We keep hearing the same thing from the home fitness shops: people like elliptical exercisers, but they have no spare room. I want one that lives in a normal living room and gets put away after use. Picture a family at home, half an hour three times a week each, always in a dry room. The heaviest user is 100 kg. The stride should be at least 400 mm, or tall people feel they are shuffling. Effort at 60 turns a minute should go from 50 W or less up to at least 150 W, and be adjustable without getting off. They also want to see speed and pulse, and get a bit of air in the face.

In use it can take 1.9 m by 0.8 m of floor. Put away it should be no longer than 1.2 m. One person has to manage that alone, without tools, lifting no more than 200 N, and then roll it off. Keep the whole thing under 70 kg. No mains lead; it should run on batteries from any supermarket. There are children about, so fingers and laces must stay out of the drive. It should take ordinary bicycle bottle cages, which means two M5 screws 64 mm apart.

We're planning 20,000 a year, and it has to leave the factory for about 160 euros. We're a general metalwork firm with machining, sheet, tube, welding, painting and assembly. Outside we have regular suppliers for castings, forgings, extrusions, plastics, rubber, springs, wire, electronics and catalogue parts.

The designer's answer:

**What the brief asks of the structure**

100 kg is 981 N. A user stands on one foot at every stride, so I size each pedal and all that carries it for 1,110 N, 13% more. The handlebars must take a 250 N pull. Three half-hours a week at 60 turns a minute is 5,400 turns per user, so welds matter as much as static strength.

**A stride without a track**

1. *Cranks at the rear.* With cranks in front, each pedal leg trails on a roller, which needs a track at least 400 mm long per side, open to dirt and carrying the user. With cranks behind, the leg's front end hangs from the handlebar's swing arm, which we need anyway. Every joint is then a plain pivot.

2. *Linkage.* A 222 mm crank gives a 444 mm stride. The leg is 1,031 mm between pivots, the arm 769 mm, and crank axis to arm pivot 1,245 mm. Shortest plus longest, 1,467 mm, is less than the other two, 1,800 mm, so the crank turns all round. The cranks stand 180 degrees apart, so each side returns the other.

3. *Legs and axle.* The leg is 40 x 40 x 2 mm tube. With the load 400 mm from its front pivot, it bends by 1,110 x 400 x 631 / 1,031 = 272 N m, or under 80 MPa. The arms share a 20 mm C45 axle. The whole load in the arm's plane, 96 mm outside the upright's tube, gives 1,110 x 96 / 785 = 136 MPa. Legs, forks, hooks and crank arms are S355; most other steelwork is S235.

4. *Plain bushings.* The cost aim decides this: sixteen moulded PA6 bushings serve the slow pivots. Ball bearings go only on the crank shaft, flywheel and idler.

**Smoothness within 70 kg**

5. *Geared flywheel.* A 145 mm radius pulley drives a 17.5 mm radius sheave through a five-rib belt, about eight to one. Stored energy goes with speed squared, so a wheel at crank speed would need some 64 times the inertia. The cast iron wheel, 250 mm across with its band, has about 3.6 kg in its rim, which holds roughly 50 J at 60 crank turns a minute, a third of one turn's work at 150 W. There is no freewheel, so it carries the pedals over their dead points.

6. *Hubs without backlash.* The crank hubs draw up on 2 degree tapered squares, so the reversing load finds no play.

**Resistance from supermarket batteries**

7. *Moving magnets.* An electromagnet drawing only 5 W takes 0.83 A at 6 V for the whole session. That empties a 12 Ah cell in about 14 hours, under ten weeks for one user. Instead, seven ferrite magnets on a curved bracket swing 4 degrees toward or away from the rim. A worm gear motor runs only while the setting changes, and the worm holds it. Ferrite also serves the cost aim.

8. *Aluminium band.* The eddy currents run in a 3 mm aluminium band on the iron wheel, which conducts far better than the iron.

9. *Console.* Four D cells give 6 V. The console holds the display, keys, four palm contacts and an 80 mm fan.

**Getting 1.65 m into 1.2 m**

10. *Fold, don't upend.* Tipping a rigid 70 kg machine on end takes about half its weight, 343 N, and its height becomes its length. So the drive frame alone hinges up by 90 degrees, and the post stays on the floor.

11. *Legs first.* A sprung latch closes each leg's hook under a sleeve on the crank pin. Released, the leg swings up to a magnet on its arm.

12. *Stay.* A sprung, notched stay snaps over a pin in the frame just short of upright. Its slot stops the frame at both ends, and one button frees it. Two 50 mm wheels at the front take the machine away.

**Joints that see every stride**

13. *Post to front stabilizer.* A 3 mm saddle wraps 140 degrees of the stabilizer and lies in a deep cope of the post, so the weld runs all round it.

14. *Rails to rear bracket.* The rails lap 12 mm over the bracket's bend, so the seams run on to its top flange and don't end in the 2 mm side walls.

15. *Rear stabilizer's bolts.* They end in weld nuts, which don't lock, so they need full M10 torque, about 27 kN of pull. The tube's 2 mm walls alone would dent far short of that. An 18 x 3.5 mm sleeve round each bolt, welded in at the rear, carries it to the bracket at 27,000 / 159 = 170 MPa.

**Making 20,000 a year**

- Post, upright, arms, bars and legs: draw-bent tube, pierced or drilled; holes kept off the bends.
- Beam, rails, mast, stabilizers and the rear bolts' sleeves: sawn stock tube; weld nuts take the levelling feet.
- Plates, hooks and forks: blanked and formed, one thickness each; welded in jigs and powder coated.
- Axles and shafts: turned C45. Hubs: forged, turned and broached.
- Flywheel: sand cast, turned only on rim and hub.
- Shields: moulded HIPS, 3 mm walls. Vacuum forming can't make their screw bosses.
- Bushings: moulded, then sized on a lathe, since a running fit can't have draft.
- Bought: bearings, belt, idler, motor, fan, display, magnets, feet, foam grips and most fasteners.

**Assembly**

1. Weld and coat the steelwork; press in the bushings.
2. Fit the crank shaft with its bearings, brake, flywheel, idler, pulley, belt and motor to the frame.
3. Fit the stay and the front stabilizer with its wheels to the base. Hinge the frame on, pin it to the stay, and lay the harness with a loop of slack at the hinge.
4. Close the shields; bolt on the rear stabilizer and the cranks.
5. Fit the upright, bottle holder and console.
6. Slide each arm, with its leg and pedal, onto axle and crank pin; fit end screws and covers.

**Check against the brief**

- 100 kg user: the worked stresses stay below yield; the saddle's weld is estimated at up to 205 MPa. At the trade's proof load, 2.5 times body weight, it would see 453 MPa, and S235 can break at 360: not met. To be tested once strengthened.
- Handlebars: 250 N at the tip gives about 250 x 559 / 860 = 163 MPa at the upper bolt holes, below S235's 235; fatigue there is still to be worked out.
- Stride: met, 444 mm.
- Effort: estimated 30 to 180 W; to be tested.
- Floor in use: met, about 1.65 m with the bars swinging, by 0.69 m.
- Stored length: met, about 1.02 m.
- Lift: estimated 152 N; to be tested.
- Folding alone, without tools, and rolling away: no tools needed, with hand latches, one button and wheels; the effort of tipping it onto the wheels is to be tested.
- Mass: 61.5 kg before the changes asked for here; to be weighed again with them.
- Supermarket batteries: met, four D cells.
- Adjusting while striding, speed, pulse and air: provided at the console; pulse reading to be tested.
- Bottle cage: met, M5 at 64 mm.
- Fingers and laces: not met; the drive is enclosed except for a 56 mm wide slot underneath and in front, where the beam passes, and the crank covers pass the fixed drum with a gap of 2 to 38 mm. Sprung flaps must close the slot around the beam and the stay but leave the stay's button free, and deeper inner crank covers must follow the drum closely yet clear the deck below it. To be tested.
- 160 euros: not costed; parts, labour and tooling must be priced before release. Plain bushings, ferrite magnets and stock tube serve it.

Weak spots I accept or must mend:

- Several frame seams see estimated stress ranges of 160 to 210 MPa at the 1,110 N design load. I aim for over a million turns, about 280 hours or three and a half years for one such user, not for endless life; to be tested. A family of four makes as many in 46 weeks, so the buyer must still say how many riders and years to design for. Fatigue tables give such welds under 200,000 turns at 160 MPa and under 90,000 at 210, so thicker walls or gussets must be sized for that answer, at least a million, and the proof load, within the 8.5 kg and the 48 N of lift left.
- The lowered frame is stopped, not locked. With nobody on the pedals, a backward pull of about 110 N at the console tips the front half. A sprung catch, freed at the handle, must lock the frame to the beam.
- Folded, the machine stands on the front stabilizer and one middle foot. The sideways push that topples it must be worked out, and the foot widened if a child could manage it.
- The stay's button is light while the handle is held, but may need nearly 50 N if the frame leans on it.
- The magnets' pull may close the 1.5 mm brake gap to about 1 mm. Wheel runout and bearing play must be summed against that.
- The front stabilizer's bolts and the stay pin cross hollow tube without sleeves, so they can't take full M10 torque. They have lock nuts; the torque the tubes bear is yet to be set.

The model below has none of these changes yet. Please hold its release until all are in: each prevents an injury.

design.py (build123d, millimetres) builds the pieces and their assembly, and ends with product, the parts list, where each made piece names the folder of its shop programs. Part 1 of 3:

FILE: design.py
"""Folding rear-drive elliptical exerciser. x is the user's right, y forward, z up."""
from collections import namedtuple
from functools import cache
from math import acos, atan2, cos, degrees, radians, sin, sqrt, tan

from build123d import *


Bore = namedtuple("Bore", "at along d depth tapped", defaults=[False])
X, Y, Z = Vector(1, 0, 0), Vector(0, 1, 0), Vector(0, 0, 1)
UP = (Align.CENTER, Align.CENTER, Align.MIN)
CUT, COMMON = Mode.SUBTRACT, Mode.INTERSECT
SIDES = (1, -1)  # right, left


def polar(radius, angle):
    return Vector(radius * cos(radians(angle)), radius * sin(radians(angle)))


def bearing_of(way):
    return degrees(atan2(way.Y, way.X))


def mirrored(corners):
    """The corners of a right half, followed by those of the left."""
    return [*corners, *((-c[0], *c[1:]) for c in reversed(corners) if c[0])]


def stepped(*steps, edge=0.5):
    """A shaft's profile from steps (diameter, from, to), chamfered at its ends."""
    skin = [(d / 2, z) for d, *ends in steps for z in ends]
    (r0, z0), (r1, z1) = skin[0], skin[-1]
    return [(0, z0), (r0 - edge, z0), (r0, z0 + edge), *skin[1:-1], (r1, z1 - edge), (r1 - edge, z1), (0, z1)]


# Tubes are (diameter, wall) or (width, height, wall), outlines (x, y) or (x, y, radius), side-view places (y, z).
# Linkage
CRANK, PIVOT, HINGE = Vector(0, 372), Vector(1063, 1020), Vector(388, 163)
THROW, ARM_X, LEG_X = 222, 150, 190
ARM_KNEE, ARM_SHIN, ARM_LEAN = 530, 245, 15
EYE = PIVOT - Y * ARM_KNEE + polar(ARM_SHIN, 270 - ARM_LEAN)
CRANK_ANGLE = -bearing_of(EYE - CRANK)  # mid-stride: both arms hang plumb
HOOK_DROP = 9  # crank pin below the leg's axis
LEG_SPAN = sqrt((EYE - CRANK).length ** 2 + THROW ** 2 - HOOK_DROP ** 2)

# Pivots, walls and screws
AXLE, LEG_AXLE, PIN, PIVOT_TUBE, EYE_TUBE = 20, 16, 20, (30, 3), (45, 2)
CRUSH, CRUSH_RIB = 0.5, 1.2  # the ribs of the soft caps are squeezed by this much
BUSH_FLANGE, BUSH_LENGTH, RUN, END_PLAY, TIGHT, WAVE = 3, 18, 0.3, 0.3, 0.08, 0.6
AXLE_THREAD, WASHER = 20, 3  # each axle's end screw has a locking patch, and clamps its washer to the steel
SHIELD_WALL, COVER_WALL, CONSOLE_WALL, CLEVIS_WIDTH = 3, 2.5, 3, 10
PILOT, CLEAR, BOSS, WELL, SEAT = 3.3, 4.8, 8.6, 9.6, 3  # for 4.2 tapping screws

# Base
POST, POST_R = (63.5, 2), 31.75
POST_FOOT, POST_KNEE, POST_TOP, POST_LEAN, POST_BEND = 13, 485, 885, 13.5, 500
BEAM, BEAM_START, BEAM_Z, END_PLATE = (50, 100, 2), 363, 98, 4
BASE_FOOT_Y, PLATE_WIRE = 410, 31
CONNECTOR, WIRE_HOLE, POST_WIRE = (13, 11, 25), 22, 32  # the harness is drawn in with its plugs on
FRONT, FRONT_TUBE, FRONT_HALF, FRONT_BOLT_X = Vector(1006, 35), (63.5, 1.5), 270, 56
SADDLE, SADDLE_ARC = 3, 140  # it lies in a deep cope of the post, and is welded all round
SADDLE_BAND = (POST_R, SADDLE, 76, 180 - SADDLE_ARC / 2, SADDLE_ARC)  # bands are (inside radius, thickness, half width, start, arc)
WHEEL_X, WHEEL_REACH, WHEEL_TILT, WHEEL_R = 180, 74, 4, 25
WHEEL_SLEEVE, WHEEL_FORK = (16, 2.8), (50, 3, 3)  # channels are (width, thickness, inside radius)
WHEEL_HALF = WHEEL_FORK[0] / 2 - WHEEL_FORK[1]
UPRIGHT, UPRIGHT_KNEE, UPRIGHT_LEAN, UPRIGHT_NECK, UPRIGHT_BEND = (63.5, 2), 1195, 40, 211, 160
SPIGOT, SPIGOT_FOOT, SPIGOT_TOP = (59, 4), 762, 935
POST_SCREWS = [(-30, 789), (210, 789), (90, 858)]  # direction, height
CAGE_SCREWS = (778, 842)  # bottle cage standard: M5, 64 apart
CAGE_WIRE, CAGE_BEND, CAGE_TAB = 5, 8, (32, 18, 2)
CAGE = mirrored([(13, -36.25, 902), (13, -36.25, 742), (35, -106, 740), (36, -104, 828), (0, -114, 826)])
UPRIGHT_HALF, HINGE_HALF = 54, 45 - BUSH_FLANGE - END_PLAY

# Rear stabilizer
REAR, REAR_TUBE, REAR_HALF, REAR_BOLT_X, REAR_FOOT_X = Vector(-269, 48), (110, 50, 2, 25), 315, 64, 250
REAR_BOLT, FOOT_PAD, WELD_NUT = (10, 130), 12, {8: (14, 6.5), 10: (17, 8)}
REAR_SLEEVE = (18, 3.5)  # carries the bolt's pull through the hollow tube

# Frame and drive
RAIL, RAIL_IN, RAIL_Z, RAIL_END = (25, 50, 2), 20, 60, 326
RAIL_OUT = RAIL_IN + RAIL[0]
REAR_BRACKET, BRACKET_HALF, BRACKET_TOP, BRACKET_DROP, BRACKET_HOLE = 4, 78, 64, 44, 12.5
BRACKET_CORNER = REAR + Vector(REAR_TUBE[0], REAR_TUBE[1]) / 2
RAIL_START = BRACKET_CORNER.X + REAR_BRACKET
RAIL_LAP, NOTCH_TOP, NOTCH_R = 12, BRACKET_CORNER.Y + REAR_BRACKET - RAIL_Z, 2 * REAR_BRACKET  # the rail laps over the bracket's bend, and the seam follows it
CHEEK, CHEEK_T = [(280, 42, 6), (345, 42, 20), (427, 172, 22), (376, 203, 22), (280, 80, 6)], 5
MAST, MAST_FOOT, MAST_TOP = (40, 80, 2), 40, 425
HANDLE, HANDLE_R, HANDLE_BEND = [(-226, 440), (-343, 225), (-252, 78)], 19, 150
HANDLE_CORE = (22, 1.5)
HANDLE_LOW = BRACKET_CORNER.Y + REAR_BRACKET + HANDLE_CORE[0] / 2
HANDLE_SCREWS = [Vector(HANDLE[1]) + (Vector(HANDLE[k]) - Vector(HANDLE[1])).normalized() * run for k, run in ((0, 110), (2, 106))]
HOUSING, HOUSING_HALF, BEARING = (60, 9), 60, (25, 32, 47, 12)  # 6005: bore, inner ring, outside, width
SQUARE, TAPER, SHAFT_HALF, SHAFT_COLLAR = 18, 2, 95, 30  # the square is measured at the hub's face
HUB_R, HUB_FACE, HUB_LENGTH, HUB_FLANGE, HUB_PCR, PULLEY_PCR, PULLEY_BORE = 58, 98, 28, 10, 46, 33, 44
HUB_BOSS = (PULLEY_BORE - 0.1) / 2  # centres the pulley
CRANK_TUBE, CRANK_SPACER, CRANK_TAIL, CRANK_TIP, PIN_COLLAR = (25, 40, 2.5), (14, 2.5), 62, 246, 25
BELT_X, BELT_T, RIBS, RIB_PITCH, RIB_DEPTH, RIB_ROOT = -42, 2, 5, 2.34, 2, 0.4  # J section
PULLEY_R, PULLEY_HALF, SHEAVE_R = 145, 8, 17.5
FLYWHEEL, FLY_R, FLY_HALF, FLY_SHAFT, FLY_KEY = Vector(215, 235), 125, 13, 15, (5, 20)
FLY_RIM, FLY_HUB, FLY_WEB, FLY_WINDOW = 93, 22, 5, (58, 23)
FLY_BAND, BAND_PIN, BOND = (2 * FLY_R, 3), (4, 16), 0.2  # the eddy currents run in this aluminium band
IRON_R = FLY_R - FLY_BAND[1] - BOND
PLATE_T, UNIT_OUT, UNIT_BOLTS = 4, 33, 26.5
PLATE = [(110, 52, 6), (235, 52, 6), (246, 100, 20), (246, 222, 3), (202, 222, 12.9), (202, 248, 12.9), (246, 248, 3),
         (246, 345, 20), (208, 396, 14), (172, 396, 14), (50, 200, 15), (50, 150, 15), (110, 100, 10)]
REED, REED_REACH, SPEED_MAGNET, ANCHOR = Vector(-28, 276), 24, polar(100, 15), Vector(152, 136)
IDLER_R, IDLER_HUB, IDLER, IDLER_BOLTS = 16, 25.5, Vector(178, 310), (-40, 44)
IDLER_T, IDLER_WIDTH, IDLER_TAIL, IDLER_NOSE, IDLER_EAR, IDLER_TRAVEL = 5, 30, 120, 74, 38, 34
BRAKE_GAP, BRAKE_MAGNET, BRAKE_STRIP, BRAKE_SWING, BRAKE_PIN, BRAKE_SLOT = 1.5, 8, 3, 4, 8, 10
BRAKE_POLES = range(115, 200, 14)  # north and south by turns
BRAKE_FROM, BRAKE_TO, BRAKE_BOSS, BRAKE_HALF = 100, 205, 12, 15.5
STRIP_R = FLY_R + BRAKE_GAP + BRAKE_MAGNET
BRAKE_BAND = (STRIP_R, BRAKE_STRIP, FLY_HALF, BRAKE_FROM - 4, BRAKE_TO - BRAKE_FROM + 8)
BRAKE_TUBE, TIP_TUBE, BRAKE_COIL = (BRAKE_BOSS, 1.8), (BRAKE_BOSS, 2), (10, 1)
BRAKE, BRAKE_TIP = (FLYWHEEL + polar(STRIP_R + BRAKE_STRIP + BRAKE_BOSS / 2, a) for a in (BRAKE_FROM, BRAKE_TO))
BRAKE_OPEN = BRAKE + (BRAKE_TIP - BRAKE).rotate(Axis.Z, -BRAKE_SWING)
MOTOR, MOTOR_EARS, SPOOL, SPOOL_R = Vector(0, 235), 43, Vector(15, 221), 12
FOLD, STAY, STAY_PIN, STAY_T = 90, Vector(339, 62), Vector(265, 62), 5
STAY_PIVOT_D, STAY_PIN_D, STAY_SLOT, STAY_NOTCH = 6, 10, 10.5, Vector(4, 9)  # the pin works in shear: its lock nut is only run up snug
STAY_WIRE, STAY_COIL_R, STAY_PITCH, STAY_TURNS, STAY_LEG = 1.8, 5, 2, 8.125, 28
STAY_COIL_X = CLEVIS_WIDTH / 2 + END_PLAY + STAY_WIRE / 2
STAY_REACH = (HINGE + (STAY_PIN - HINGE).rotate(Axis.Z, -FOLD) - STAY).length
BUTTON, BUTTON_R = Vector(-265, -30), 14
PIVOT_CLIP, PIVOT_CLIP_X = (5, 11, 0.7), CLEVIS_WIDTH / 2 + END_PLAY  # DIN 6799: groove, outside, thickness
STAY_BAR = [(13, -13.5, 12), (13, 13.5, 12), (-185, 13.5, 20), (-208, 23, 10), (-248, 23, 10), (-272, 0, 10), (-272, -30, 2.5),
            (-258, -30, 2.5), (-258, -13.5, 2.5)]
JOURNAL, SEAT_R, SEAT_DEPTH = BEARING[0] + 0.006, (BEARING[2] + 0.012) / 2, BEARING[3] + END_PLAY / 2  # k5 and H7: the outer rings float
HOUSING_SEAT = [(HOUSING[0] / 2 - HOUSING[1], HOUSING_HALF - SEAT_DEPTH), (SEAT_R, HOUSING_HALF - SEAT_DEPTH), (SEAT_R, HOUSING_HALF - 1), (SEAT_R + 0.5, HOUSING_HALF)]
CRANK_SHAFT = stepped((JOURNAL, -SHAFT_HALF, BEARING[3] - HOUSING_HALF), (SHAFT_COLLAR, BEARING[3] - HOUSING_HALF, HOUSING_HALF - BEARING[3]),
                      (JOURNAL, HOUSING_HALF - BEARING[3], SHAFT_HALF))
SQUARE_FROM, RUN_OUT, KEY_SEAT, KEYWAY = HUB_FACE - HUB_LENGTH - 1.5, 6, 3, FLY_SHAFT / 2 + 2.3
FLAT = [(SQUARE / 2 + (HUB_FACE - z) * tan(radians(TAPER)), z) for z in (HUB_FACE, SQUARE_FROM - RUN_OUT)]
HUB = [(0, 0), (HUB_BOSS - 1, 0), (HUB_BOSS, 1), (HUB_BOSS, HUB_LENGTH - HUB_FLANGE),
       (HUB_R, HUB_LENGTH - HUB_FLANGE), (HUB_R, HUB_LENGTH - 0.5), (HUB_R - 0.5, HUB_LENGTH), (0, HUB_LENGTH)]
PULLEY_CUP, PULLEY_WEB = HUB_FACE - HUB_FLANGE + BELT_X, 4
FLY_SPINDLE = stepped((2 * SHEAVE_R, BELT_X - PULLEY_HALF, BELT_X + PULLEY_HALF), (20, BELT_X + PULLEY_HALF, -UNIT_OUT), (FLY_SHAFT, -UNIT_OUT, UNIT_OUT + 4))
RING_GROOVE, CRANK_GROOVE = (14.3, 1.1), (23.9, 1.3)  # DIN 471, 15 and 25 mm

# Arms and handlebars
ARM, ARM_TOP, ARM_BEND = (38, 2.8), 62, 300
ARM_TUBE_IN, ARM_TUBE_OUT = UPRIGHT_HALF + 2 * BUSH_FLANGE + END_PLAY, 182
AXLE_HALF = ARM_TUBE_OUT + BUSH_FLANGE + WAVE
FORK_HALF, FORK_T, FORK_LENGTH, FORK_WIDTH, FORK_HOLE = 32, 4, 150, 38, LEG_AXLE + RUN
FORK_BOW, EYE_HALF = FORK_LENGTH - FORK_HALF - FORK_T, FORK_HALF - BUSH_FLANGE - END_PLAY
LEG_AXLE_HALF = FORK_HALF + FORK_T + COVER_WALL + END_PLAY
BAR, BAR_BEND, BAR_BOLTS, GRIP, GRIP_START = (32, 2), 100, (27, 48), (40, 5), 109  # the foam is stretched from a 30 mm bore
BAR_SHIFT, NUT_HOLE = (ARM[0] - BAR[0]) / 2 - ARM[1], 13.5  # the nuts sit in hexagonal holes of the arm, and clamp the bar to its rear wall
BAR_PATH = [(0, 0, 8), (0, 0, 222), (161, -86, 393), (140, 76, 607)]

# Pedal legs and pedals
LEG, LEG_JOG, LEG_BEND = (40, 40, 2), (310, 470), 200
SLEEVE_R, SLEEVE_RIM, SLEEVE_HALF, HOOK_WIDTH, HOOK_R, HOOK_T = 25, 31, 32, 54, 25.3, 5
HOOK_WRAP, HOOK_LIP = 170, 20  # the lip flares, and leads the hook onto the sleeve
PIN_SHOULDER, PIN_END = LEG_X - SLEEVE_HALF - BUSH_FLANGE, LEG_X + SLEEVE_HALF + BUSH_FLANGE + WAVE + COVER_WALL
CRANK_PIN = stepped((PIN_COLLAR - 0.2, 0, PIN_SHOULDER - HUB_FACE), (PIN, PIN_SHOULDER - HUB_FACE, PIN_END - HUB_FACE))
SLEEVE_BORE = EYE_TUBE[0] / 2 - EYE_TUBE[1]
SLEEVE_END = [(SLEEVE_R, HOOK_WIDTH / 2 + 1), (SLEEVE_RIM, HOOK_WIDTH / 2 + 1), (SLEEVE_RIM, SLEEVE_HALF), (SLEEVE_BORE, SLEEVE_HALF)]
PIVOT_BUSH, LEG_BUSH, CRANK_BUSH = (PIVOT_TUBE[0] - 2 * PIVOT_TUBE[1], AXLE, PIVOT_TUBE[0]), (2 * SLEEVE_BORE, LEG_AXLE, EYE_TUBE[0]), (2 * SLEEVE_BORE, PIN, EYE_TUBE[0])
CLEVIS, CLEVIS_EAR = (CLEVIS_WIDTH, 2, 1), [(-8, -8, 7.9), (10, -8, 10), (30, -2, 10), (51, -2), (51, 20), (12, 20), (12, 14, 1), (-8, 8, 7.9)]
LATCH_PIVOT, LATCH_SWING, LATCH_T, LATCH_COIL, LATCH_SPRING = Vector(34, -62), 26, 5, (5.5, 0.8), (Vector(-9, 20), Vector(17.7, 20))
LATCH = [(-25.2, 37.7, 1), (-7, -9, 7), (12, -7, 8), (30, 3, 10), (116, 12, 4), (116, 21, 4), (30, 12, 10), (2, 12, 2.5), (-4, 16.8, 2.5), (-9, 16.8),
         (-9, 23.2), (0.5, 32, 2.5), (0.5, 40), (-18.2, 41.5, 1)]
PEDAL_X, PEDAL_AT, PEDAL_RIM, PEDAL_FLOOR, PEDAL_WALL = 195, 400, 14, 26, 3.2
STORED, TOE_NOTCH = ARM_LEAN + 2.5, mirrored([(21, -25, 21), (29, 80)])  # on its magnet, the leg stands at this angle to the fork
PEDAL = [(0, -232, 600), (99, -224, 20), (99, 204, 64), (0, 234, 200), (-99, 216, 50), (-99, -224, 20)]
PEDAL_SIDE = [(-260, -20), (260, -20), (260, 4), (186, 56, 70), (0, 79, 1200), (-178, 54, 30), (-204, 31, 12), (-260, 31)]
PEDAL_TREAD = [(77, -215, 14), (76, 158, 30), (-76, 164, 16), (-77, -215, 14)]
PEDAL_PLATE, PEDAL_SCREWS = (160, 36, 4), (140, 260)
GUSSET, GUSSET_AT = [(0, 0, 2), (62, 0, 2), (62, -8, 4), (8, -36, 4), (0, -36, 2)], PEDAL_SCREWS[1] / 2 + 10  # under each plate's overhang

# Shields and covers
DRUM = [(261, -10), (258, 57), (241, 62.5), (239.5, 64.5), (127, 79), (114, 93, 6), (-10, 93), (-10, -10)]
HOOD, HOOD_HALF = [(-158, 70, 8), (330, 70, 8), (420, 236, 8), (290, 440, 600), (160, 560, 8), (-180, 300, 8)], 55
DECK, DECK_HALF = [(-304, 60, 22), (340, 60, 60), (455, 205, 60), (378, 300, 42), (245, 128, 170), (-100, 126, 900), (-304, 114, 22)], 65
SKIRT = [(-316, 22, 27), (355, 22, 110), (475, 175, 50), (400, 255, 32), (290, 82, 100), (-316, 104, 27)]
SKIRT_HALF, SKIRT_LEAN = 87, 4.5  # its side leans in, and leaves 25 mm of finger room beside the pedal
SKIRT_SCREWS, SEAM_SCREWS = [(-128, 64), (247, 60)], [(-195, 482), (70, 560), (300, 350)]
CRANK_COVER, CRANK_COVER_X = mirrored([(112, -112, 109), (110, 90, 420), (43, 259, 10), (0, 264, 150)]), 100
INNER_COVER, CRANK_SCREWS = 4.8, mirrored([(45, 132), (45, 195)])
CRANK_RECESS = mirrored([(73, -71, 70), (70, 60, 130), (36, 126, 52)])
HUB_COVER_X, HUB_SEAT, SLEEVE_COVER = HUB_FACE + CRANK_TUBE[0] + 3, 7, (33, 11)
DOME_SCREW, ARM_COVER_SCREWS, ARM_COVER_IN = 36, [(-48, 40), (-48, -40)], -89.5
HUB_CAP = [(67, -10), (65.5, 10, 4), (55, 18), (25, 18), (24, 16.5), (-10, 16.5), (-10, -10)]
SPACER_LENGTH = HUB_COVER_X + HUB_SEAT - HUB_FACE
DOME = [(67.4, -10), (65.5, 40), (61, 55), (54, 57), (-10, 57), (-10, -10)]
DOME_SEATS = [((0, s * DOME_SCREW), POST_R) for s in SIDES]
ARM_COVER_SEATS = [(p, 0) for p in ARM_COVER_SCREWS]
CAP_DEPTH, REAR_CAP = 32, mirrored([(61, -40, 6), (59, 29, 30)])
MAGNET_PAD, MAGNET_SEAT = Vector(39, 0, 72), 1.4

# Console: x across, y up its face, z toward the user from the seam between its shells
CONSOLE_BACK, CONSOLE_PLATE, CONSOLE_AT = 94, (110, 66, 4), 201
CONSOLE_SCREW_X, CONSOLE_WIRE, CONSOLE_RIB = 44, -24, (1.2, 120, 32)  # the rib's edge, length and height
CONSOLE_SCREWS = [(x, y) for x in (-CONSOLE_SCREW_X, CONSOLE_SCREW_X) for y in (-2, -44)]
RING = mirrored([(0, -121, 1500), (201, -110, 46), (161, 128, 14), (0, 146, 1200)])
RING_WINDOW, RING_TOP, RING_EDGE = mirrored([(156, -75, 16), (131, 78, 14)]), 18, 10
POD, POD_FACE = mirrored([(123, -116, 119), (121, 60, 150), (95, 136, 18)]), 27
BOWL = mirrored([(86, -70, 84), (87, 60, 150), (85, 120, 12)])
GRILLE, GRILLE_PEGS = mirrored([(44, 1, 62), (84, 66, 110), (86, 119, 5)]), [(-69, 117), (69, 117), (0, 3)]
DISPLAY_Y, ROUND_KEY, LAMPS = -33, (76, -28), [(x, -10) for x in range(-24, 25, 12)]
KEYS = [(-43, -62), (-15, -69), (15, -69), (43, -62), ROUND_KEY]
MAT = [(-67, -45, 2), (-86, -45, 2), (-86, -53, 3), (-42, -88, 5), (42, -88, 5), (86, -53, 3), (86, -18, 2), (67, -18, 2), (67, -49, 1), (-67, -49, 1)]
MAT_T, MAT_FEET, SWITCH = 1, [*mirrored([(62, -57), (30, -83), (0, -55)]), (80, -41)], 5
BOARD, BOARD_TOP, BOARD_T = mirrored([(45, -90, 5), (92, -45, 5), (98, 22, 5)]), 17, 1.6
PLUGS, JACK = {"cells": (-72, 16), "fan": (-56, 16), "harness": (-28, 16), "audio": (32, 16), "palms": (56, 16)}, (66, -4)
BOARD_SCREWS = [(-86, -2), (86, -2), (-74, -53), (74, -53)]
FAN_Y, FAN_TOP, FAN_SCREWS = 66, 15, [(35.75, 35.75), (-35.75, -35.75)]  # 80 mm fan
RING_SCREWS = [(s * x, y) for s in SIDES for x, y in ((138, 108), (164, -84), (95, -95))]
RING_SEATS = [(p, 0) for p in RING_SCREWS]
BAY, BAY_Y, BAY_DEPTH, DOOR, DOOR_SCREWS = (152, 78), 70, 39, (162, 99, 8, 65), [(-64, 22), (64, 22)]
CELL_X, HOLDER_SCREWS = (-53.25, -17.75, 17.75, 53.25), (-35.5, 35.5)
CONTACT, CONTACT_WRAP, CONTACT_RUNS = (46, 17, 2, 0.5), 88, (91, 139)


def post_axis(z):
    return Vector(0, -(POST_KNEE - z) * tan(radians(POST_LEAN)), z)


POST_WAY = (post_axis(POST_KNEE) - post_axis(0)).normalized()
BEAM_LENGTH = PIVOT.X + post_axis(BEAM_Z).Y - BEAM_START  # to the post's axis
BEAM_CUT = BEAM_LENGTH - 21.5

# Holes and copes, cut in jigs
POST_HOLES = [*(Bore(polar(POST_R, a) + Z * z, -polar(1, a), 9, 6) for a, z in POST_SCREWS),
              *(Bore((0, -POST_R, z), Y, 6, 6) for z in CAGE_SCREWS),
              Bore(post_axis(BEAM_Z) + X.cross(POST_WAY) * POST_R, POST_WAY.cross(X), POST_WIRE, 20),
              Bore((-POST_R, FRONT.X - PIVOT.X, FRONT.Y), X, POST[0] + 2 * SADDLE, 90)]
BEAM_HOLES = [Bore((0, -BEAM[1] / 2, BASE_FOOT_Y - BEAM_START), Y, 10.5, 8),
              Bore(Z * BEAM_LENGTH - Vector(0, POST_WAY.Z, POST_WAY.Y) * 60, (0, POST_WAY.Z, POST_WAY.Y), POST[0], 145)]

FRONT_HOLES = [Bore((POST_R, 0, s * FRONT_BOLT_X), -X, 11, 70) for s in SIDES]
SADDLE_HOLES = [Bore((-POST_R - SADDLE, 0, s * FRONT_BOLT_X), X, 11, 10) for s in SIDES]
REAR_HOLES = [b for s in SIDES for b in (Bore((REAR_TUBE[0] / 2, 0, s * REAR_BOLT_X), -X, REAR_SLEEVE[0] + 0.1, 8), Bore((-REAR_TUBE[0] / 2, 0, s * REAR_BOLT_X), X, REAR_SLEEVE[0] + 0.1, 8),
                                         Bore((0, -REAR_TUBE[1] / 2, s * REAR_FOOT_X), Y, 10.5, 8))]
NECK = Pos(0, 0, UPRIGHT_KNEE) * Rot(90 - UPRIGHT_LEAN, 0, 0)  # y along the upright's neck

UPRIGHT_HOLES = [Bore((POST_R, 0, PIVOT.Y), -X, PIVOT_TUBE[0] + RUN, 75),
                 *(Bore((s * POST_R, 0, PIVOT.Y + k * DOME_SCREW), -X * s, 4, 5, True) for s in SIDES for k in SIDES),
                 Bore((NECK * Pos(0, CONSOLE_AT + CONSOLE_WIRE, POST_R)).position, -Plane(NECK).z_dir, WIRE_HOLE, 10)]
SPIGOT_HOLES = [*(Bore(polar(SPIGOT[0] / 2, a) + Z * z, -polar(1, a), 8, 8, True) for a, z in POST_SCREWS),
                *(Bore((0, -SPIGOT[0] / 2, z), Y, 5, 7, True) for z in CAGE_SCREWS)]
RAIL_HOLES = [Bore((RAIL[0] / 2, z - RAIL_Z, y), -X, d, 30) for (y, z), d in ((SKIRT_SCREWS[0], PILOT), (SKIRT_SCREWS[1], PILOT), (tuple(STAY_PIN)[:2], STAY_SLOT))]
MAST_HOLES = [Bore((RAIL_IN, 0, CRANK.Y), -X, HOUSING[0] + 0.3, 62), Bore((0, -MAST[1] / 2, IDLER.Y), Y, 9, 85), Bore((-RAIL_IN, REED.X, REED.Y), X, PILOT, 5),
              *(Bore((RAIL_IN, 0, MOTOR.Y + k * MOTOR_EARS), -X, PILOT, 5) for k in SIDES)]
HANDLE_HOLES = [Bore(p + Z * HANDLE_CORE[0] / 2, -Z, PILOT, 22) for p in HANDLE_SCREWS]
HUB_HOLES = [Bore(polar(r, a + 90 * k) + Z * HUB_LENGTH, -Z, d, HUB_FLANGE + 3, True) for r, a, d in ((HUB_PCR, 0, 8), (PULLEY_PCR, 45, 6)) for k in range(4)]
CRANK_HOLES = [Bore((CRANK_TUBE[0] / 2, 0, z), -X, d, 36) for z, d in ((-HUB_PCR, CRANK_SPACER[0] + 0.1), (0, 26), (HUB_PCR, CRANK_SPACER[0] + 0.1), (THROW, PIN_COLLAR))]
STUB_HOLES = CRANK_HOLES[2:3]
PLATE_HOLES = [Bore(ANCHOR, Z, 8, 8), *(Bore(p, Z, 6, 7, True) for p in (FLYWHEEL + Y * UNIT_BOLTS, FLYWHEEL - Y * UNIT_BOLTS, *(IDLER + X * x for x in IDLER_BOLTS)))]
IDLER_HOLES = [Bore((0, 0), Z, 8, 8, True), Bore((-IDLER_TAIL, 0, RAIL_IN + IDLER_T), X, 8, 8, True)]
FLYWHEEL_HOLES = [Bore(X * s * FLY_R, -X * s, BAND_PIN[0], BAND_PIN[1] + 2) for s in SIDES]
CLEVIS_HOLES = [Bore((LATCH_SPRING[1].Y, CLEVIS_EAR[4][1]), -Y, 3, 4)]
SHIN = Pos(0, 0, -ARM_KNEE) * Rot(-ARM_LEAN, 0, 0) * Pos(0, 0, -ARM_SHIN)  # at the eye, z up the fork
ARM_HOLES = [Bore((ARM[0] / 2, 0, 0), -X, PIVOT_TUBE[0] + RUN, 50), *(Bore((0, s * ARM[0] / 2, z), -Y * s, d, 10) for z in BAR_BOLTS for s, d in ((1, NUT_HOLE - 0.5), (-1, 8.5))),
             Bore((SHIN * Pos(0, -ARM[0] / 2, FORK_BOW)).position, Plane(SHIN).y_dir, 2 * (FORK_HALF + FORK_T), 62)]
BAR_HOLES = [Bore((BAR[0] / 2, BAR_SHIFT, 0), -X, PIVOT_TUBE[0] + 1, 45), *(Bore((0, BAR[0] / 2, z), -Y, 8.5, 38) for z in BAR_BOLTS)]

# Centre lines of the bent tubes and wire: corners, bend radius
POST_LINE = [post_axis(POST_FOOT), post_axis(POST_KNEE), Z * POST_TOP], POST_BEND
UPRIGHT_LINE = [Z * POST_TOP, NECK.position, (NECK * Pos(0, UPRIGHT_NECK)).position], UPRIGHT_BEND
ARM_LINE = [Z * ARM_TOP, -Z * ARM_KNEE, (SHIN * Pos(0, 0, FORK_LENGTH - 5)).position], ARM_BEND
CAGE_LINE = [(*CAGE[0][:2], CAGE_SCREWS[1] - 0.3), *CAGE[1:], CAGE[0], (*CAGE[0][:2], CAGE_SCREWS[1] + 0.3)], CAGE_BEND


def handle_at(z):
    (y0, z0), (y1, z1) = HANDLE[1], HANDLE[0 if z > HANDLE[1][1] else 2]
    return y0 + (y1 - y0) * (z - z0) / (z1 - z0), z


HANDLE_LINE = [(-MAST[1] / 2, CRANK.Y), handle_at(CRANK.Y), HANDLE[1], handle_at(HANDLE_LOW), (-MAST[1] / 2, HANDLE_LOW)], (45, HANDLE_BEND, 45)


def bar_line(side, start=BAR_PATH[0][2]):
    return [(0, 0, start), *((side * x, y, z) for x, y, z in BAR_PATH[1:])], BAR_BEND


def leg_line(side):
    jog = side * (LEG_X - ARM_X)
    return [(0, -12), (0, -LEG_JOG[0]), (jog, -LEG_JOG[1]), (jog, 11 - LEG_SPAN)], LEG_BEND


def leg_holes(side):
    return [Bore((LEG[0] / 2, 0, 0), -X, EYE_TUBE[0], 56), Bore((side * (LEG_X - ARM_X) + LEG[0] / 2, -LEG_SPAN, -HOOK_DROP), -X, 2 * (HOOK_R + HOOK_T), 60)]


# ---------------------------------------------------------------- features
def outline(corners, inset=0):
    """A face through the corners, rounded where they have a radius."""
    with BuildSketch() as sketch:
        Polygon(*(tuple(c)[:2] for c in corners))
        for c in map(tuple, corners):
            if c[2:] and c[2]:
                fillet(sketch.vertices().sort_by_distance((*c[:2], 0))[0], c[2])
        if inset:
            offset(amount=-inset, kind=Kind.INTERSECTION)
    return sketch.sketch


def turned(profile, inset=0):
    """The profile (r, z) revolved about z."""
    with BuildPart() as part:
        with BuildSketch(Plane.XZ):
            add(outline(profile, inset))
            split(bisect_by=Plane.YZ)
        revolve()
    return part.part


def pad(face, height, slope=1.5, edge=0, lean=0):
    """The face raised with draft, its top edge rounded; the top may fall along y."""
    with BuildPart() as part:
        extrude(face, height, dir=Z)
        draft(part.faces().filter_by(Plane.XY, reverse=True), Plane.XY, slope)
        if lean:
            split(bisect_by=Plane(up(height) * Rot(180 - lean, 0, 0)))
        if edge:
            fillet(part.faces().sort_by(Axis.Z)[-1].edges(), edge)
    return part.part


def peg(at, d, tip, root, slope=1):
    """A drafted round boss or core pin along z: d across at its tip, wider at its root."""
    wide = d / 2 + abs(root - tip) * tan(radians(slope))
    return Pos(*tuple(at)[:2]) * turned([(0, tip), (d / 2, tip), (wide, root), (0, root)])


def socket(face, depth):
    """The room for a push fit, from its mouth at z = 0."""
    return up(depth) * FLIP * pad(face, depth, -0.6)


def crush_ribs(face, count, tip, root, side=1):
    """Pointed ribs that bite on the face's outline, from outside or from inside."""
    line, wide = face.outer_wire().offset_2d(side * (CRUSH_RIB - CRUSH)), CRUSH_RIB + (root - tip - 4) * tan(radians(0.55))
    rib = turned([(0, tip), (CRUSH_RIB, tip + 4), (wide, root), (0, root)])
    return [facing(line @ t, Z, (line % t).cross(Z)) * rib for t in ((k + 0.5) / count for k in range(count))]


def section(size):
    with BuildSketch() as sketch:
        if len(size) == 2:
            Circle(size[0] / 2)
            if size[1]:
                Circle(size[0] / 2 - size[1], mode=CUT)
        elif len(size) == 3:
            RectangleRounded(*size[:2], 2 * size[2])
            offset(amount=-size[2], mode=CUT)
        else:
            SlotOverall(*size[:2])
            offset(amount=-size[2], mode=CUT)
    return sketch.sketch


def drill(bores):
    for b in bores:
        with Locations(Plane(b.at, z_dir=b.along)):
            Cylinder(b.d / 2, b.depth, align=UP, mode=CUT)


def tube(size, start, end, bores=()):
    with BuildPart() as part:
        extrude(Pos(0, 0, start) * section(size), end - start)
        drill(bores)
    return part.part


def centre_line(corners, radius):
    with BuildLine() as line:
        FilletPolyline(*corners, radius=radius)
    return line.wire()


def bent(size, line, bores=()):
    path = centre_line(*line)
    with BuildPart() as part:
        sweep(Plane(path @ 0, x_dir=X if abs((path % 0).X) < 1e-6 else Z, z_dir=path % 0) * section(size), path)
        drill(bores)
    return part.part


def plate(corners, thickness, holes=(), slots=()):
    """A flat stamping with holes (centre, d) and slots (from, to, width)."""
    with BuildPart() as part:
        with BuildSketch():
            add(outline(corners))
            for at, d in holes:
                with Locations(at):
                    Circle(d / 2, mode=CUT)
            for a, b, width in slots:
                SlotCenterPoint((a + b) / 2, b, width, mode=CUT)
        extrude(amount=thickness)
    return part.part


def oblong(width, height, radius=0, y=0):
    return mirrored([(width / 2, y - height / 2, radius), (width / 2, y + height / 2, radius)])


def channel(ear, width, thickness, radius):
    """A U of sheet: two ears across z, joined by a web along the ear's top edge."""
    top = ear.bounding_box().max.Y
    with BuildPart() as part:
        with BuildSketch(Plane.ZY):
            add(outline(mirrored([(width / 2, -300), (width / 2, top, radius + thickness)])))
            offset(amount=-thickness, mode=CUT)
        extrude(amount=200, both=True)
        extrude(ear, width, both=True, mode=COMMON)
    return part.part


def band(radius, thickness, half_width, start, arc):
    """A strip rolled about z."""
    with BuildPart() as part:
        with BuildSketch(Plane.XZ.rotated((0, 0, start))), Locations((radius + thickness / 2, 0)):
            Rectangle(thickness, 2 * half_width)
        revolve(revolution_arc=arc)
    return part.part


def shaft(profile, *tapped_ends):
    with BuildPart() as part:
        add(turned(profile))
        drill(Bore(Z * z, -Z if z > 0 else Z, 8, AXLE_THREAD, True) for z in tapped_ends)
        drill(Bore(Z * z, -Z if z > 0 else Z, 6.8, AXLE_THREAD + 4) for z in tapped_ends)
    return part.part


def axle_profile(half, d=AXLE):
    return stepped((d, -half, half))


# ---------------------------------------------------------------- base, upright and stabilizers
def make_post():
    return bent(POST, POST_LINE, POST_HOLES)


def make_beam():
    with BuildPart() as part:
        add(tube(BEAM, 0, BEAM_LENGTH, BEAM_HOLES))
        split(bisect_by=Plane(Z * BEAM_CUT, z_dir=(0, POST_WAY.Y, -POST_WAY.Z)))
    return part.part


def make_end_plate():
    return plate(oblong(BEAM[0] - 1, BEAM[1] - 1, 4), END_PLATE, [((0, PLATE_WIRE), WIRE_HOLE)])


def make_hinge_tube():
    return tube(PIVOT_TUBE, -HINGE_HALF, HINGE_HALF)


def make_saddle():
    with BuildPart() as part:
        add(band(*SADDLE_BAND))
        drill(SADDLE_HOLES)
    return part.part


def clevis_ear():
    with BuildSketch() as ear:
        add(outline(CLEVIS_EAR))
        Circle(3.05, mode=CUT)
    return ear.sketch


def make_clevis():
    with BuildPart() as part:
        add(channel(clevis_ear(), *CLEVIS))
        drill(CLEVIS_HOLES)
    return part.part


def make_front_stabilizer():
    return tube(FRONT_TUBE, -FRONT_HALF, FRONT_HALF, FRONT_HOLES)


def wheel_ear():
    with BuildSketch() as ear:
        add(outline([(22.5, -22), (WHEEL_REACH + 16, -14, 15), (WHEEL_REACH + 16, 8, 12), (WHEEL_REACH + 8, 20, 3), (WHEEL_REACH + 8, 30), (22.5, 30)]))
        Circle(POST_R, mode=CUT)
        with Locations((WHEEL_REACH, 0)):
            Circle(5.25, mode=CUT)
    return ear.sketch


def make_wheel_bracket():
    return channel(wheel_ear(), *WHEEL_FORK)


def make_wheel_sleeve():
    return tube(WHEEL_SLEEVE, -WHEEL_HALF, WHEEL_HALF)


def make_rear_stabilizer():
    return tube(REAR_TUBE, -REAR_HALF, REAR_HALF, REAR_HOLES)


def make_rear_sleeve():
    return tube(REAR_SLEEVE, 0, REAR_TUBE[0])


def make_upright():
    return bent(UPRIGHT, UPRIGHT_LINE, UPRIGHT_HOLES)


def make_spigot():
    return tube(SPIGOT, SPIGOT_FOOT, SPIGOT_TOP, SPIGOT_HOLES)


def make_upright_tube():
    return tube(PIVOT_TUBE, -UPRIGHT_HALF, UPRIGHT_HALF)


def make_console_plate():
    return plate(oblong(*CONSOLE_PLATE[:2], 12, CONSOLE_WIRE), CONSOLE_PLATE[2], [((0, CONSOLE_WIRE), WIRE_HOLE), *((p, 5) for p in CONSOLE_SCREWS)])


def make_bottle_holder():
    return bent((CAGE_WIRE, 0), CAGE_LINE)


def make_holder_tab():
    return plate(oblong(*CAGE_TAB[:2], 2), CAGE_TAB[2], [((0, 0), 6)])


# ---------------------------------------------------------------- folding frame
def make_rail():
    behind, below = RAIL_START - 2 * RAIL_LAP, -RAIL[1]
    with BuildPart() as part:
        add(tube(RAIL, RAIL_START - RAIL_LAP, RAIL_END, RAIL_HOLES))
        with BuildSketch(Plane.ZY):
            add(outline([(RAIL_START, below), (RAIL_START, NOTCH_TOP, NOTCH_R), (behind, NOTCH_TOP), (behind, below)]))
        extrude(amount=RAIL[0], both=True, mode=CUT)
    return part.part


def make_rear_bracket():
    t = REAR_BRACKET
    with BuildPart() as part:
        extrude(outline([(0, -BRACKET_DROP), (t, -BRACKET_DROP), (t, t, 2 * t), (-BRACKET_TOP, t), (-BRACKET_TOP, 0), (0, 0, t)]), BRACKET_HALF, both=True)
        drill(Bore((0, -REAR_TUBE[1] / 2, s * REAR_BOLT_X), X, BRACKET_HOLE, t) for s in SIDES)
    return part.part


def make_cheek():
    return plate(CHEEK, CHEEK_T, [(HINGE, AXLE + 0.3)])


def make_mast():
    return tube(MAST, MAST_FOOT, MAST_TOP, MAST_HOLES)


def make_handle_core():
    return bent(HANDLE_CORE, HANDLE_LINE, HANDLE_HOLES)


def make_bearing_housing():
    end = [*HOUSING_SEAT, (HOUSING[0] / 2, HOUSING_HALF)]
    return turned([*((r, -z) for r, z in end), *reversed(end)])


def make_flywheel_plate():
    way = (BRAKE_OPEN - BRAKE_TIP).normalized() * (BRAKE_SLOT - BRAKE_PIN) / 2  # the slot's ends stop the brake pin
    with BuildPart() as part:
        add(plate(PLATE, PLATE_T, [(BRAKE, 8.4)], [(BRAKE_TIP + way, BRAKE_OPEN - way, BRAKE_SLOT)]))
        drill(PLATE_HOLES)
    return part.part


def idler_slots():
    with BuildSketch() as slots, Locations(*((x, 0) for x in IDLER_BOLTS)):
        SlotCenterToCenter(IDLER_TRAVEL, 6.6)
    return slots.sketch


def make_idler_bracket():
    """A bolt through the mast draws it back by its ear, and with it the idler into the belt."""
    t, ear = IDLER_T, -IDLER_TAIL
    with BuildPart() as part:
        extrude(Plane.XZ * outline([(IDLER_NOSE, 0), (IDLER_NOSE, t), (ear + t, t, t), (ear + t, IDLER_EAR), (ear, IDLER_EAR), (ear, 0, 2 * t)]), IDLER_WIDTH / 2, both=True)
        extrude(idler_slots(), t, mode=CUT)
        drill(IDLER_HOLES)
    return part.part


def make_stay():
    """The slot's ends stop the frame's pin. Just short of upright, the spring snaps the notch over it."""
    play = X * (STAY_SLOT - STAY_PIN_D) / 2
    end = play - X * STAY_REACH
    with BuildPart() as part:
        add(plate(STAY_BAR, STAY_T, [((0, 0), STAY_PIVOT_D + RUN), ((-STAY_LEG, (STAY_T - STAY_WIRE) / 2 - STAY_COIL_R), STAY_T)], [(STAY_PIN - STAY - play, end, STAY_SLOT)]))
        with BuildSketch(), Locations(end + STAY_NOTCH / 2):
            RectangleRounded(STAY_SLOT + STAY_NOTCH.X, STAY_SLOT + STAY_NOTCH.Y, 4)
        extrude(amount=STAY_T, mode=CUT)
    return part.part


def stay_spring_line():
    """The hook and leg in the stay, the coil, and the leg and foot on the end plate."""
    coil = Rot(0, 0, -90) * Edge.make_helix(STAY_PITCH, STAY_TURNS * STAY_PITCH, STAY_COIL_R)
    hook, way = coil @ 0 - X * STAY_LEG, polar(1, 360 * STAY_TURNS)
    foot = coil @ 1 + way * (BEAM_START - END_PLATE - STAY.X - STAY_WIRE / 2 - (coil @ 1).X) / way.X
    return ([hook - Z * 11, hook, coil @ 0], 3), coil, ([coil @ 1, foot, foot + Y * 8], 3)


def make_stay_spring():
    hook, coil, foot = stay_spring_line()
    with BuildPart() as part:
        sweep(Pos(hook[0][0]) * section((STAY_WIRE, 0)), Wire([*centre_line(*hook).edges(), coil, *centre_line(*foot).edges()]))
    return part.part

def make_hinge_axle():
    half = RAIL_OUT + CHEEK_T
    return shaft(axle_profile(half), half, -half)

# ---------------------------------------------------------------- drive
def grooves(radius, z):
    """The 40 degree grooves for a J-section belt."""
    flank = (RIB_DEPTH + 0.2) * tan(radians(20)) + RIB_ROOT / 2
    groove = turned([(radius - RIB_DEPTH, -RIB_ROOT / 2), (radius + 0.2, -flank), (radius + 0.2, flank), (radius - RIB_DEPTH, RIB_ROOT / 2)])
    return [Pos(0, 0, z + (k - (RIBS - 1) / 2) * RIB_PITCH) * groove for k in range(RIBS)]


def ring_groove(size, z):
    return tube((size[0] + 4, 2), z, z + size[1])


def make_crank_shaft():
    """The crank screws draw the hubs up on its tapered squares."""
    flat = outline([FLAT[0], (*FLAT[1], RUN_OUT), *((SHAFT_COLLAR, z) for _, z in reversed(FLAT))])
    with BuildPart() as end:
        with BuildSketch(*(Plane.XZ.rotated((0, 0, 90 * k)) for k in range(4))):
            add(flat)
        extrude(amount=SQUARE / 2 + 0.5, both=True)
        add(ring_groove(CRANK_GROOVE, HOUSING_HALF))
    with BuildPart() as part:
        add(shaft(CRANK_SHAFT, SHAFT_HALF, -SHAFT_HALF))
        add([end.part, FLIP * end.part], mode=CUT)
    return part.part


def make_crank_hub():
    with BuildPart() as part:
        add(turned(HUB))
        add(up(HUB_LENGTH) * FLIP * pad(outline(oblong(SQUARE, SQUARE)), HUB_LENGTH, -TAPER), mode=CUT)
        drill(HUB_HOLES)
    return part.part


def make_crank_arm():
    return tube(CRANK_TUBE, -CRANK_TAIL, CRANK_TIP, CRANK_HOLES)


def make_crank_stub():
    return tube(CRANK_TUBE, CRANK_TUBE[1] / 2, CRANK_TAIL, STUB_HOLES)


def make_crank_spacer():
    return tube(CRANK_SPACER, 0, SPACER_LENGTH)


def make_crank_pin():
    return shaft(CRANK_PIN, PIN_END - HUB_FACE)


def make_flywheel_shaft():
    with BuildPart() as part:
        add(turned(FLY_SPINDLE))
        add(grooves(SHEAVE_R, BELT_X), mode=CUT)
        add(ring_groove(RING_GROOVE, UNIT_OUT), mode=CUT)
        add(make_key(), mode=CUT)
    return part.part


def flywheel_casting(stock=0):
    """Web, hub and the inside of the rim stay as cast, with draft."""
    top, lean = FLY_HALF + stock, (FLY_HALF + stock - FLY_WEB) / 8
    half = [(IRON_R + stock, top), (FLY_RIM + lean, top), (FLY_RIM, FLY_WEB, 4), (FLY_HUB + 1, FLY_WEB, 4), (FLY_HUB + 1 - lean, top), (0, top)]
    with BuildPart() as part:
        add(turned([*((r, -z, *f) for r, z, *f in reversed(half)), *([(IRON_R + stock + 0.6, 0)] if stock else []), *half]))
        with PolarLocations(FLY_WINDOW[0], 4, 45):
            add(turned([(0, -8), (FLY_WINDOW[1] + 1, -8), (FLY_WINDOW[1], 0), (FLY_WINDOW[1] + 1, 8), (0, 8)]), mode=CUT)
    return part.part


def make_flywheel():
    with BuildPart() as part:
        add(flywheel_casting())
        Hole(FLY_SHAFT / 2)
        Box(KEYWAY, FLY_KEY[0], 2 * FLY_HALF, align=(Align.MIN, Align.CENTER, Align.CENTER), mode=CUT)  # DIN 6885
        drill(FLYWHEEL_HOLES)
    return part.part


def make_flywheel_band():
    return tube(FLY_BAND, -FLY_HALF, FLY_HALF, FLYWHEEL_HOLES)


def make_brake_strip():
    return band(*BRAKE_BAND)


def make_brake_pivot():
    return tube(BRAKE_TUBE, -BRAKE_HALF, BRAKE_HALF)


def make_brake_tip():
    return tube(TIP_TUBE, -FLY_HALF, FLY_HALF)


def make_brake_spring():
    return tube(BRAKE_COIL, 0, (ANCHOR - BRAKE_TIP).length - 8)


# ---------------------------------------------------------------- arms and legs
def make_pivot_axle():
    return shaft(axle_profile(AXLE_HALF), AXLE_HALF, -AXLE_HALF)


def make_swing_arm():
    with BuildPart() as part:
        add(bent(ARM, ARM_LINE, ARM_HOLES))
        with BuildSketch(Plane.XZ), Locations(*((0, z) for z in BAR_BOLTS)):
            RegularPolygon(NUT_HOLE / 2, 6, major_radius=False, rotation=90)
        extrude(amount=-ARM[0], mode=CUT)
    return part.part


def make_arm_tube():
    return tube(PIVOT_TUBE, 0, ARM_TUBE_OUT - ARM_TUBE_IN)


def make_fork():
    with BuildPart() as part:
        with BuildSketch(Plane.ZY):
            SlotCenterPoint((0, 0), (0, FORK_BOW), 2 * (FORK_HALF + FORK_T))
            offset(amount=-FORK_T, mode=CUT)
        extrude(amount=FORK_WIDTH, both=True)
        with BuildSketch():
            SlotCenterPoint((0, FORK_LENGTH), (0, 0), FORK_WIDTH)
            Circle(FORK_HOLE / 2, mode=CUT)
        extrude(amount=FORK_LENGTH, both=True, mode=COMMON)
    return part.part


def make_right_handlebar():
    return bent(BAR, bar_line(1), BAR_HOLES)


def make_left_handlebar():
    return bent(BAR, bar_line(-1), BAR_HOLES)


def make_right_grip():
    return bent(GRIP, bar_line(1, GRIP_START))


def make_left_grip():
    return bent(GRIP, bar_line(-1, GRIP_START))


def make_right_leg():
    return bent(LEG, leg_line(1), leg_holes(1))


def make_left_leg():
    return bent(LEG, leg_line(-1), leg_holes(-1))


def make_leg_eye():
    return tube(EYE_TUBE, -EYE_HALF, EYE_HALF)


def make_leg_axle():
    return shaft(axle_profile(LEG_AXLE_HALF, LEG_AXLE), LEG_AXLE_HALF, -LEG_AXLE_HALF)


def make_leg_hook():
    with BuildPart() as part:
        add(band(HOOK_R, HOOK_T, HOOK_WIDTH / 2, 0, HOOK_WRAP))
        with Locations(Rot(0, 0, HOOK_WRAP) * Pos(HOOK_R + HOOK_T / 2, HOOK_LIP / 2)):
            Box(HOOK_T, HOOK_LIP, HOOK_WIDTH)
    return part.part


def make_pedal_plate():
    return plate(oblong(*PEDAL_PLATE[:2], 6), PEDAL_PLATE[2], [((s * PEDAL_SCREWS[0] / 2, 0), 5.5) for s in SIDES])


def make_pedal_gusset():
    return plate(GUSSET, PEDAL_PLATE[2])


def make_latch():
    """Its nose props the sleeve in the hook, in line with the rivet; the lever swings it clear."""
    return plate(LATCH, LATCH_T, [((0, 0), 6.3)])


def make_latch_spring():
    return tube(LATCH_COIL, 0, (LATCH_SPRING[1] - LATCH_SPRING[0]).length)


def make_crank_sleeve():
    return turned([*((r, -z) for r, z in reversed(SLEEVE_END)), *SLEEVE_END])


# ---------------------------------------------------------------- mouldings: drawn along z, parted at z = 0
def shield_body(inset=0):
    """Drum, flywheel hood, deck, skirt and handle of the right shield; x is forward, y up."""
    path = centre_line(HANDLE, HANDLE_BEND)
    with BuildPart() as part:
        add(Pos(CRANK) * turned(DRUM, inset))
        add(pad(outline(HOOD, inset), HOOD_HALF - inset, 2, 14 - inset))
        add(pad(outline(DECK, inset), DECK_HALF - inset, 2, 16 - inset))
        add(pad(outline(SKIRT, inset), SKIRT_HALF - inset, 2, 20 - inset, SKIRT_LEAN))
        add(bent((2 * (HANDLE_R - inset), 0), (HANDLE, HANDLE_BEND)))
        with Locations(*(path @ 1 - (path % 1) * run + Z.cross(path % 1) * 10 for run in range(48, 100, 16))):
            Sphere(11.5 - inset, rotation=(0, 90, 0))  # finger ridges
        split(bisect_by=Plane.XY)
    return part.part


def shield_gaps():
    """Room for the stabilizer, the stay, and the beam as the frame folds."""
    tail = [(-340, 0), (RAIL_START + 2, 0), (RAIL_START + 2, 79, 10), (BRACKET_CORNER.X - BRACKET_TOP - 4, 79, 3), (-290, 74.5, 3), (-340, 74.5)]
    beam = [(30, 0), (480, 0), (480, 300), (399, 300), (399, 152), (330, 152), (330, 40), (30, 40)]
    return [pad(outline(tail, -1.6), SKIRT_HALF + 1, 1), pad(outline(beam, -1.5), BEAM[0] / 2 + 3, 3)]


def shield_seats(side):
    """Each screw's place, and the height at which its boss bears."""
    return [*((p, RAIL_OUT) for p in SKIRT_SCREWS), *((p, HANDLE_CORE[0] / 2) for p in HANDLE_SCREWS), *((p, 0) for p in SEAM_SCREWS if side > 0)]


def wells(seats, top):
    return [peg(p, WELL, z + SEAT, top) for p, z in seats]


def sink_screws(seats, top, within):
    """Bosses with wells from outside, for pan head screws."""
    add([peg(p, WELL + 4, z, top) & within for p, z in seats])
    add(wells(seats, top), mode=CUT)
    drill(Bore(Vector(p) + Z * z, Z, CLEAR, SEAT) for p, z in seats)


def screw_bosses(places, tip, root, within, depth=12, d=BOSS, pilot=PILOT):
    """Bosses that tapping screws cut their thread in."""
    add([peg(p, d, tip, root, 0.5) & within for p in places])
    add([peg(p, pilot - 0.1, tip + (depth if root > tip else -depth), tip, 0.5) for p in places], mode=CUT)


def long_bosses(places, within, inside):
    """Bosses from the parting for long tapping screws, cored in two steps right up to the wall."""
    add([peg(p, BOSS, 0, 60, 0.5) & within for p in places])
    add([peg(p, d, z, 0, 0.5) & inside for p in places for d, z in ((PILOT - 0.3, 40), (CLEAR, 16))], mode=CUT)


@cache
def shield_shell():
    with BuildPart() as part:
        add(shield_body())
        add([shield_body(SHIELD_WALL), *shield_gaps()], mode=CUT)
        drill([Bore(CRANK, Z, 2 * HUB_R + 10, HUB_FACE)])
    return part.part


def shield(side):
    within = shield_body(1)
    with BuildPart() as part:
        add(shield_shell())
        sink_screws(shield_seats(side), HUB_FACE, within)
        if side < 0:  # cored from outside behind the thread
            add([peg(p, BOSS, 0, HUB_FACE, 2) & within for p in SEAM_SCREWS])
            add([*seam_cores(), *(peg(p, PILOT - 0.1, 12, 0, 0.5) for p in SEAM_SCREWS)], mode=CUT)
    return part.part


def seam_cores():
    return [peg(p, 5.5, 14.5, HUB_FACE, 2) for p in SEAM_SCREWS]


def make_right_shield():
    return shield(1)


def make_left_shield():
    return mirror(shield(-1), Plane.YZ)


def make_pulley():
    bore, floor, web = PULLEY_BORE / 2, PULLEY_CUP - PULLEY_WEB, PULLEY_WEB / 2
    with BuildPart() as part:
        add(turned([(bore + 1, PULLEY_CUP), (bore, PULLEY_CUP - 1), (bore, floor), (45, floor, 2), (47, -web, 4), (PULLEY_R - 4.5, -web, 1), (PULLEY_R - 4, -PULLEY_HALF),
                    (PULLEY_R, -PULLEY_HALF), (PULLEY_R, PULLEY_HALF), (PULLEY_R - 4, PULLEY_HALF), (PULLEY_R - 4.5, web, 1), (51, web, 2), (49, PULLEY_CUP, 4)]))
        add(Pos(SPEED_MAGNET - Z * web) * turned([(5.1, 0), (7.5, 0), (7.4, -4), (5.15, -4)]))  # seat of the speed magnet
        rib = pad(outline([(49, -1.5), (PULLEY_R - 3, -1.5), (PULLEY_R - 3, 1.5), (49, 1.5)]), 34, 0.75).split(Plane((49, 0, 34), z_dir=(-0.3, 0, -1)))
        with PolarLocations(0, 12):
            add(rib)
        drill(Bore(polar(PULLEY_PCR, 45 + 90 * k) + Z * PULLEY_CUP, -Z, 6.6, PULLEY_WEB) for k in range(4))
        add(grooves(PULLEY_R, 0), mode=CUT)
    return part.part


def crank_cover_body(inset=0):
    crown, floor, neck = 38, HUB_COVER_X - CRANK_COVER_X, PIN_SHOULDER - CRANK_COVER_X - 1
    with BuildPart() as part:
        add(pad(outline(CRANK_COVER, inset), crown + 2, 4))
        with Locations((0, 0, crown - 340)):
            Cylinder(340 - inset, 700, rotation=(90, 0, 0), mode=COMMON)
        add(Pos(0, 0, floor - inset) * pad(outline(CRANK_RECESS, 2 - inset), crown, -10), mode=CUT)
        add(peg((0, THROW), 58 - 2 * inset, neck - inset, 20, 4))
    return part.part


def make_crank_cover():
    floor, within, inside = HUB_COVER_X - CRANK_COVER_X - 3, crank_cover_body(1), crank_cover_body(3)
    with BuildPart() as part:
        add(crank_cover_body())
        add(inside, mode=CUT)
        long_bosses(CRANK_SCREWS, within, inside)
        for y in (100, 165):  # ribs that straddle the arm
            add([Pos(s * 70.5, y, 6) * pad(outline(oblong(99, 1.2)), 40, -0.6) & within for s in SIDES])
        drill([Bore((0, THROW, floor), Z, PIN_COLLAR + 0.6, 40), Bore(Z * floor, Z, 30, 3), *(Bore(polar(HUB_PCR, 90 * k) + Z * floor, Z, CRANK_SPACER[0] + 1, 3) for k in range(4))])
    return part.part


def make_inner_crank_cover():
    with BuildPart() as part:
        add(pad(outline(CRANK_COVER), INNER_COVER, 4, 2))
        add(pad(outline(CRANK_COVER, 3), INNER_COVER - COVER_WALL, 4), mode=CUT)
        add([peg(p, BOSS, 0, 3) for p in CRANK_SCREWS])
        drill([Bore((0, 0), Z, 2 * HUB_R + 2, INNER_COVER), *(Bore(p, Z, CLEAR, INNER_COVER) for p in CRANK_SCREWS)])
    return part.part


def hub_wells():
    return [peg(polar(HUB_PCR, 90 * k), 17, HUB_SEAT, 20) for k in range(4)]
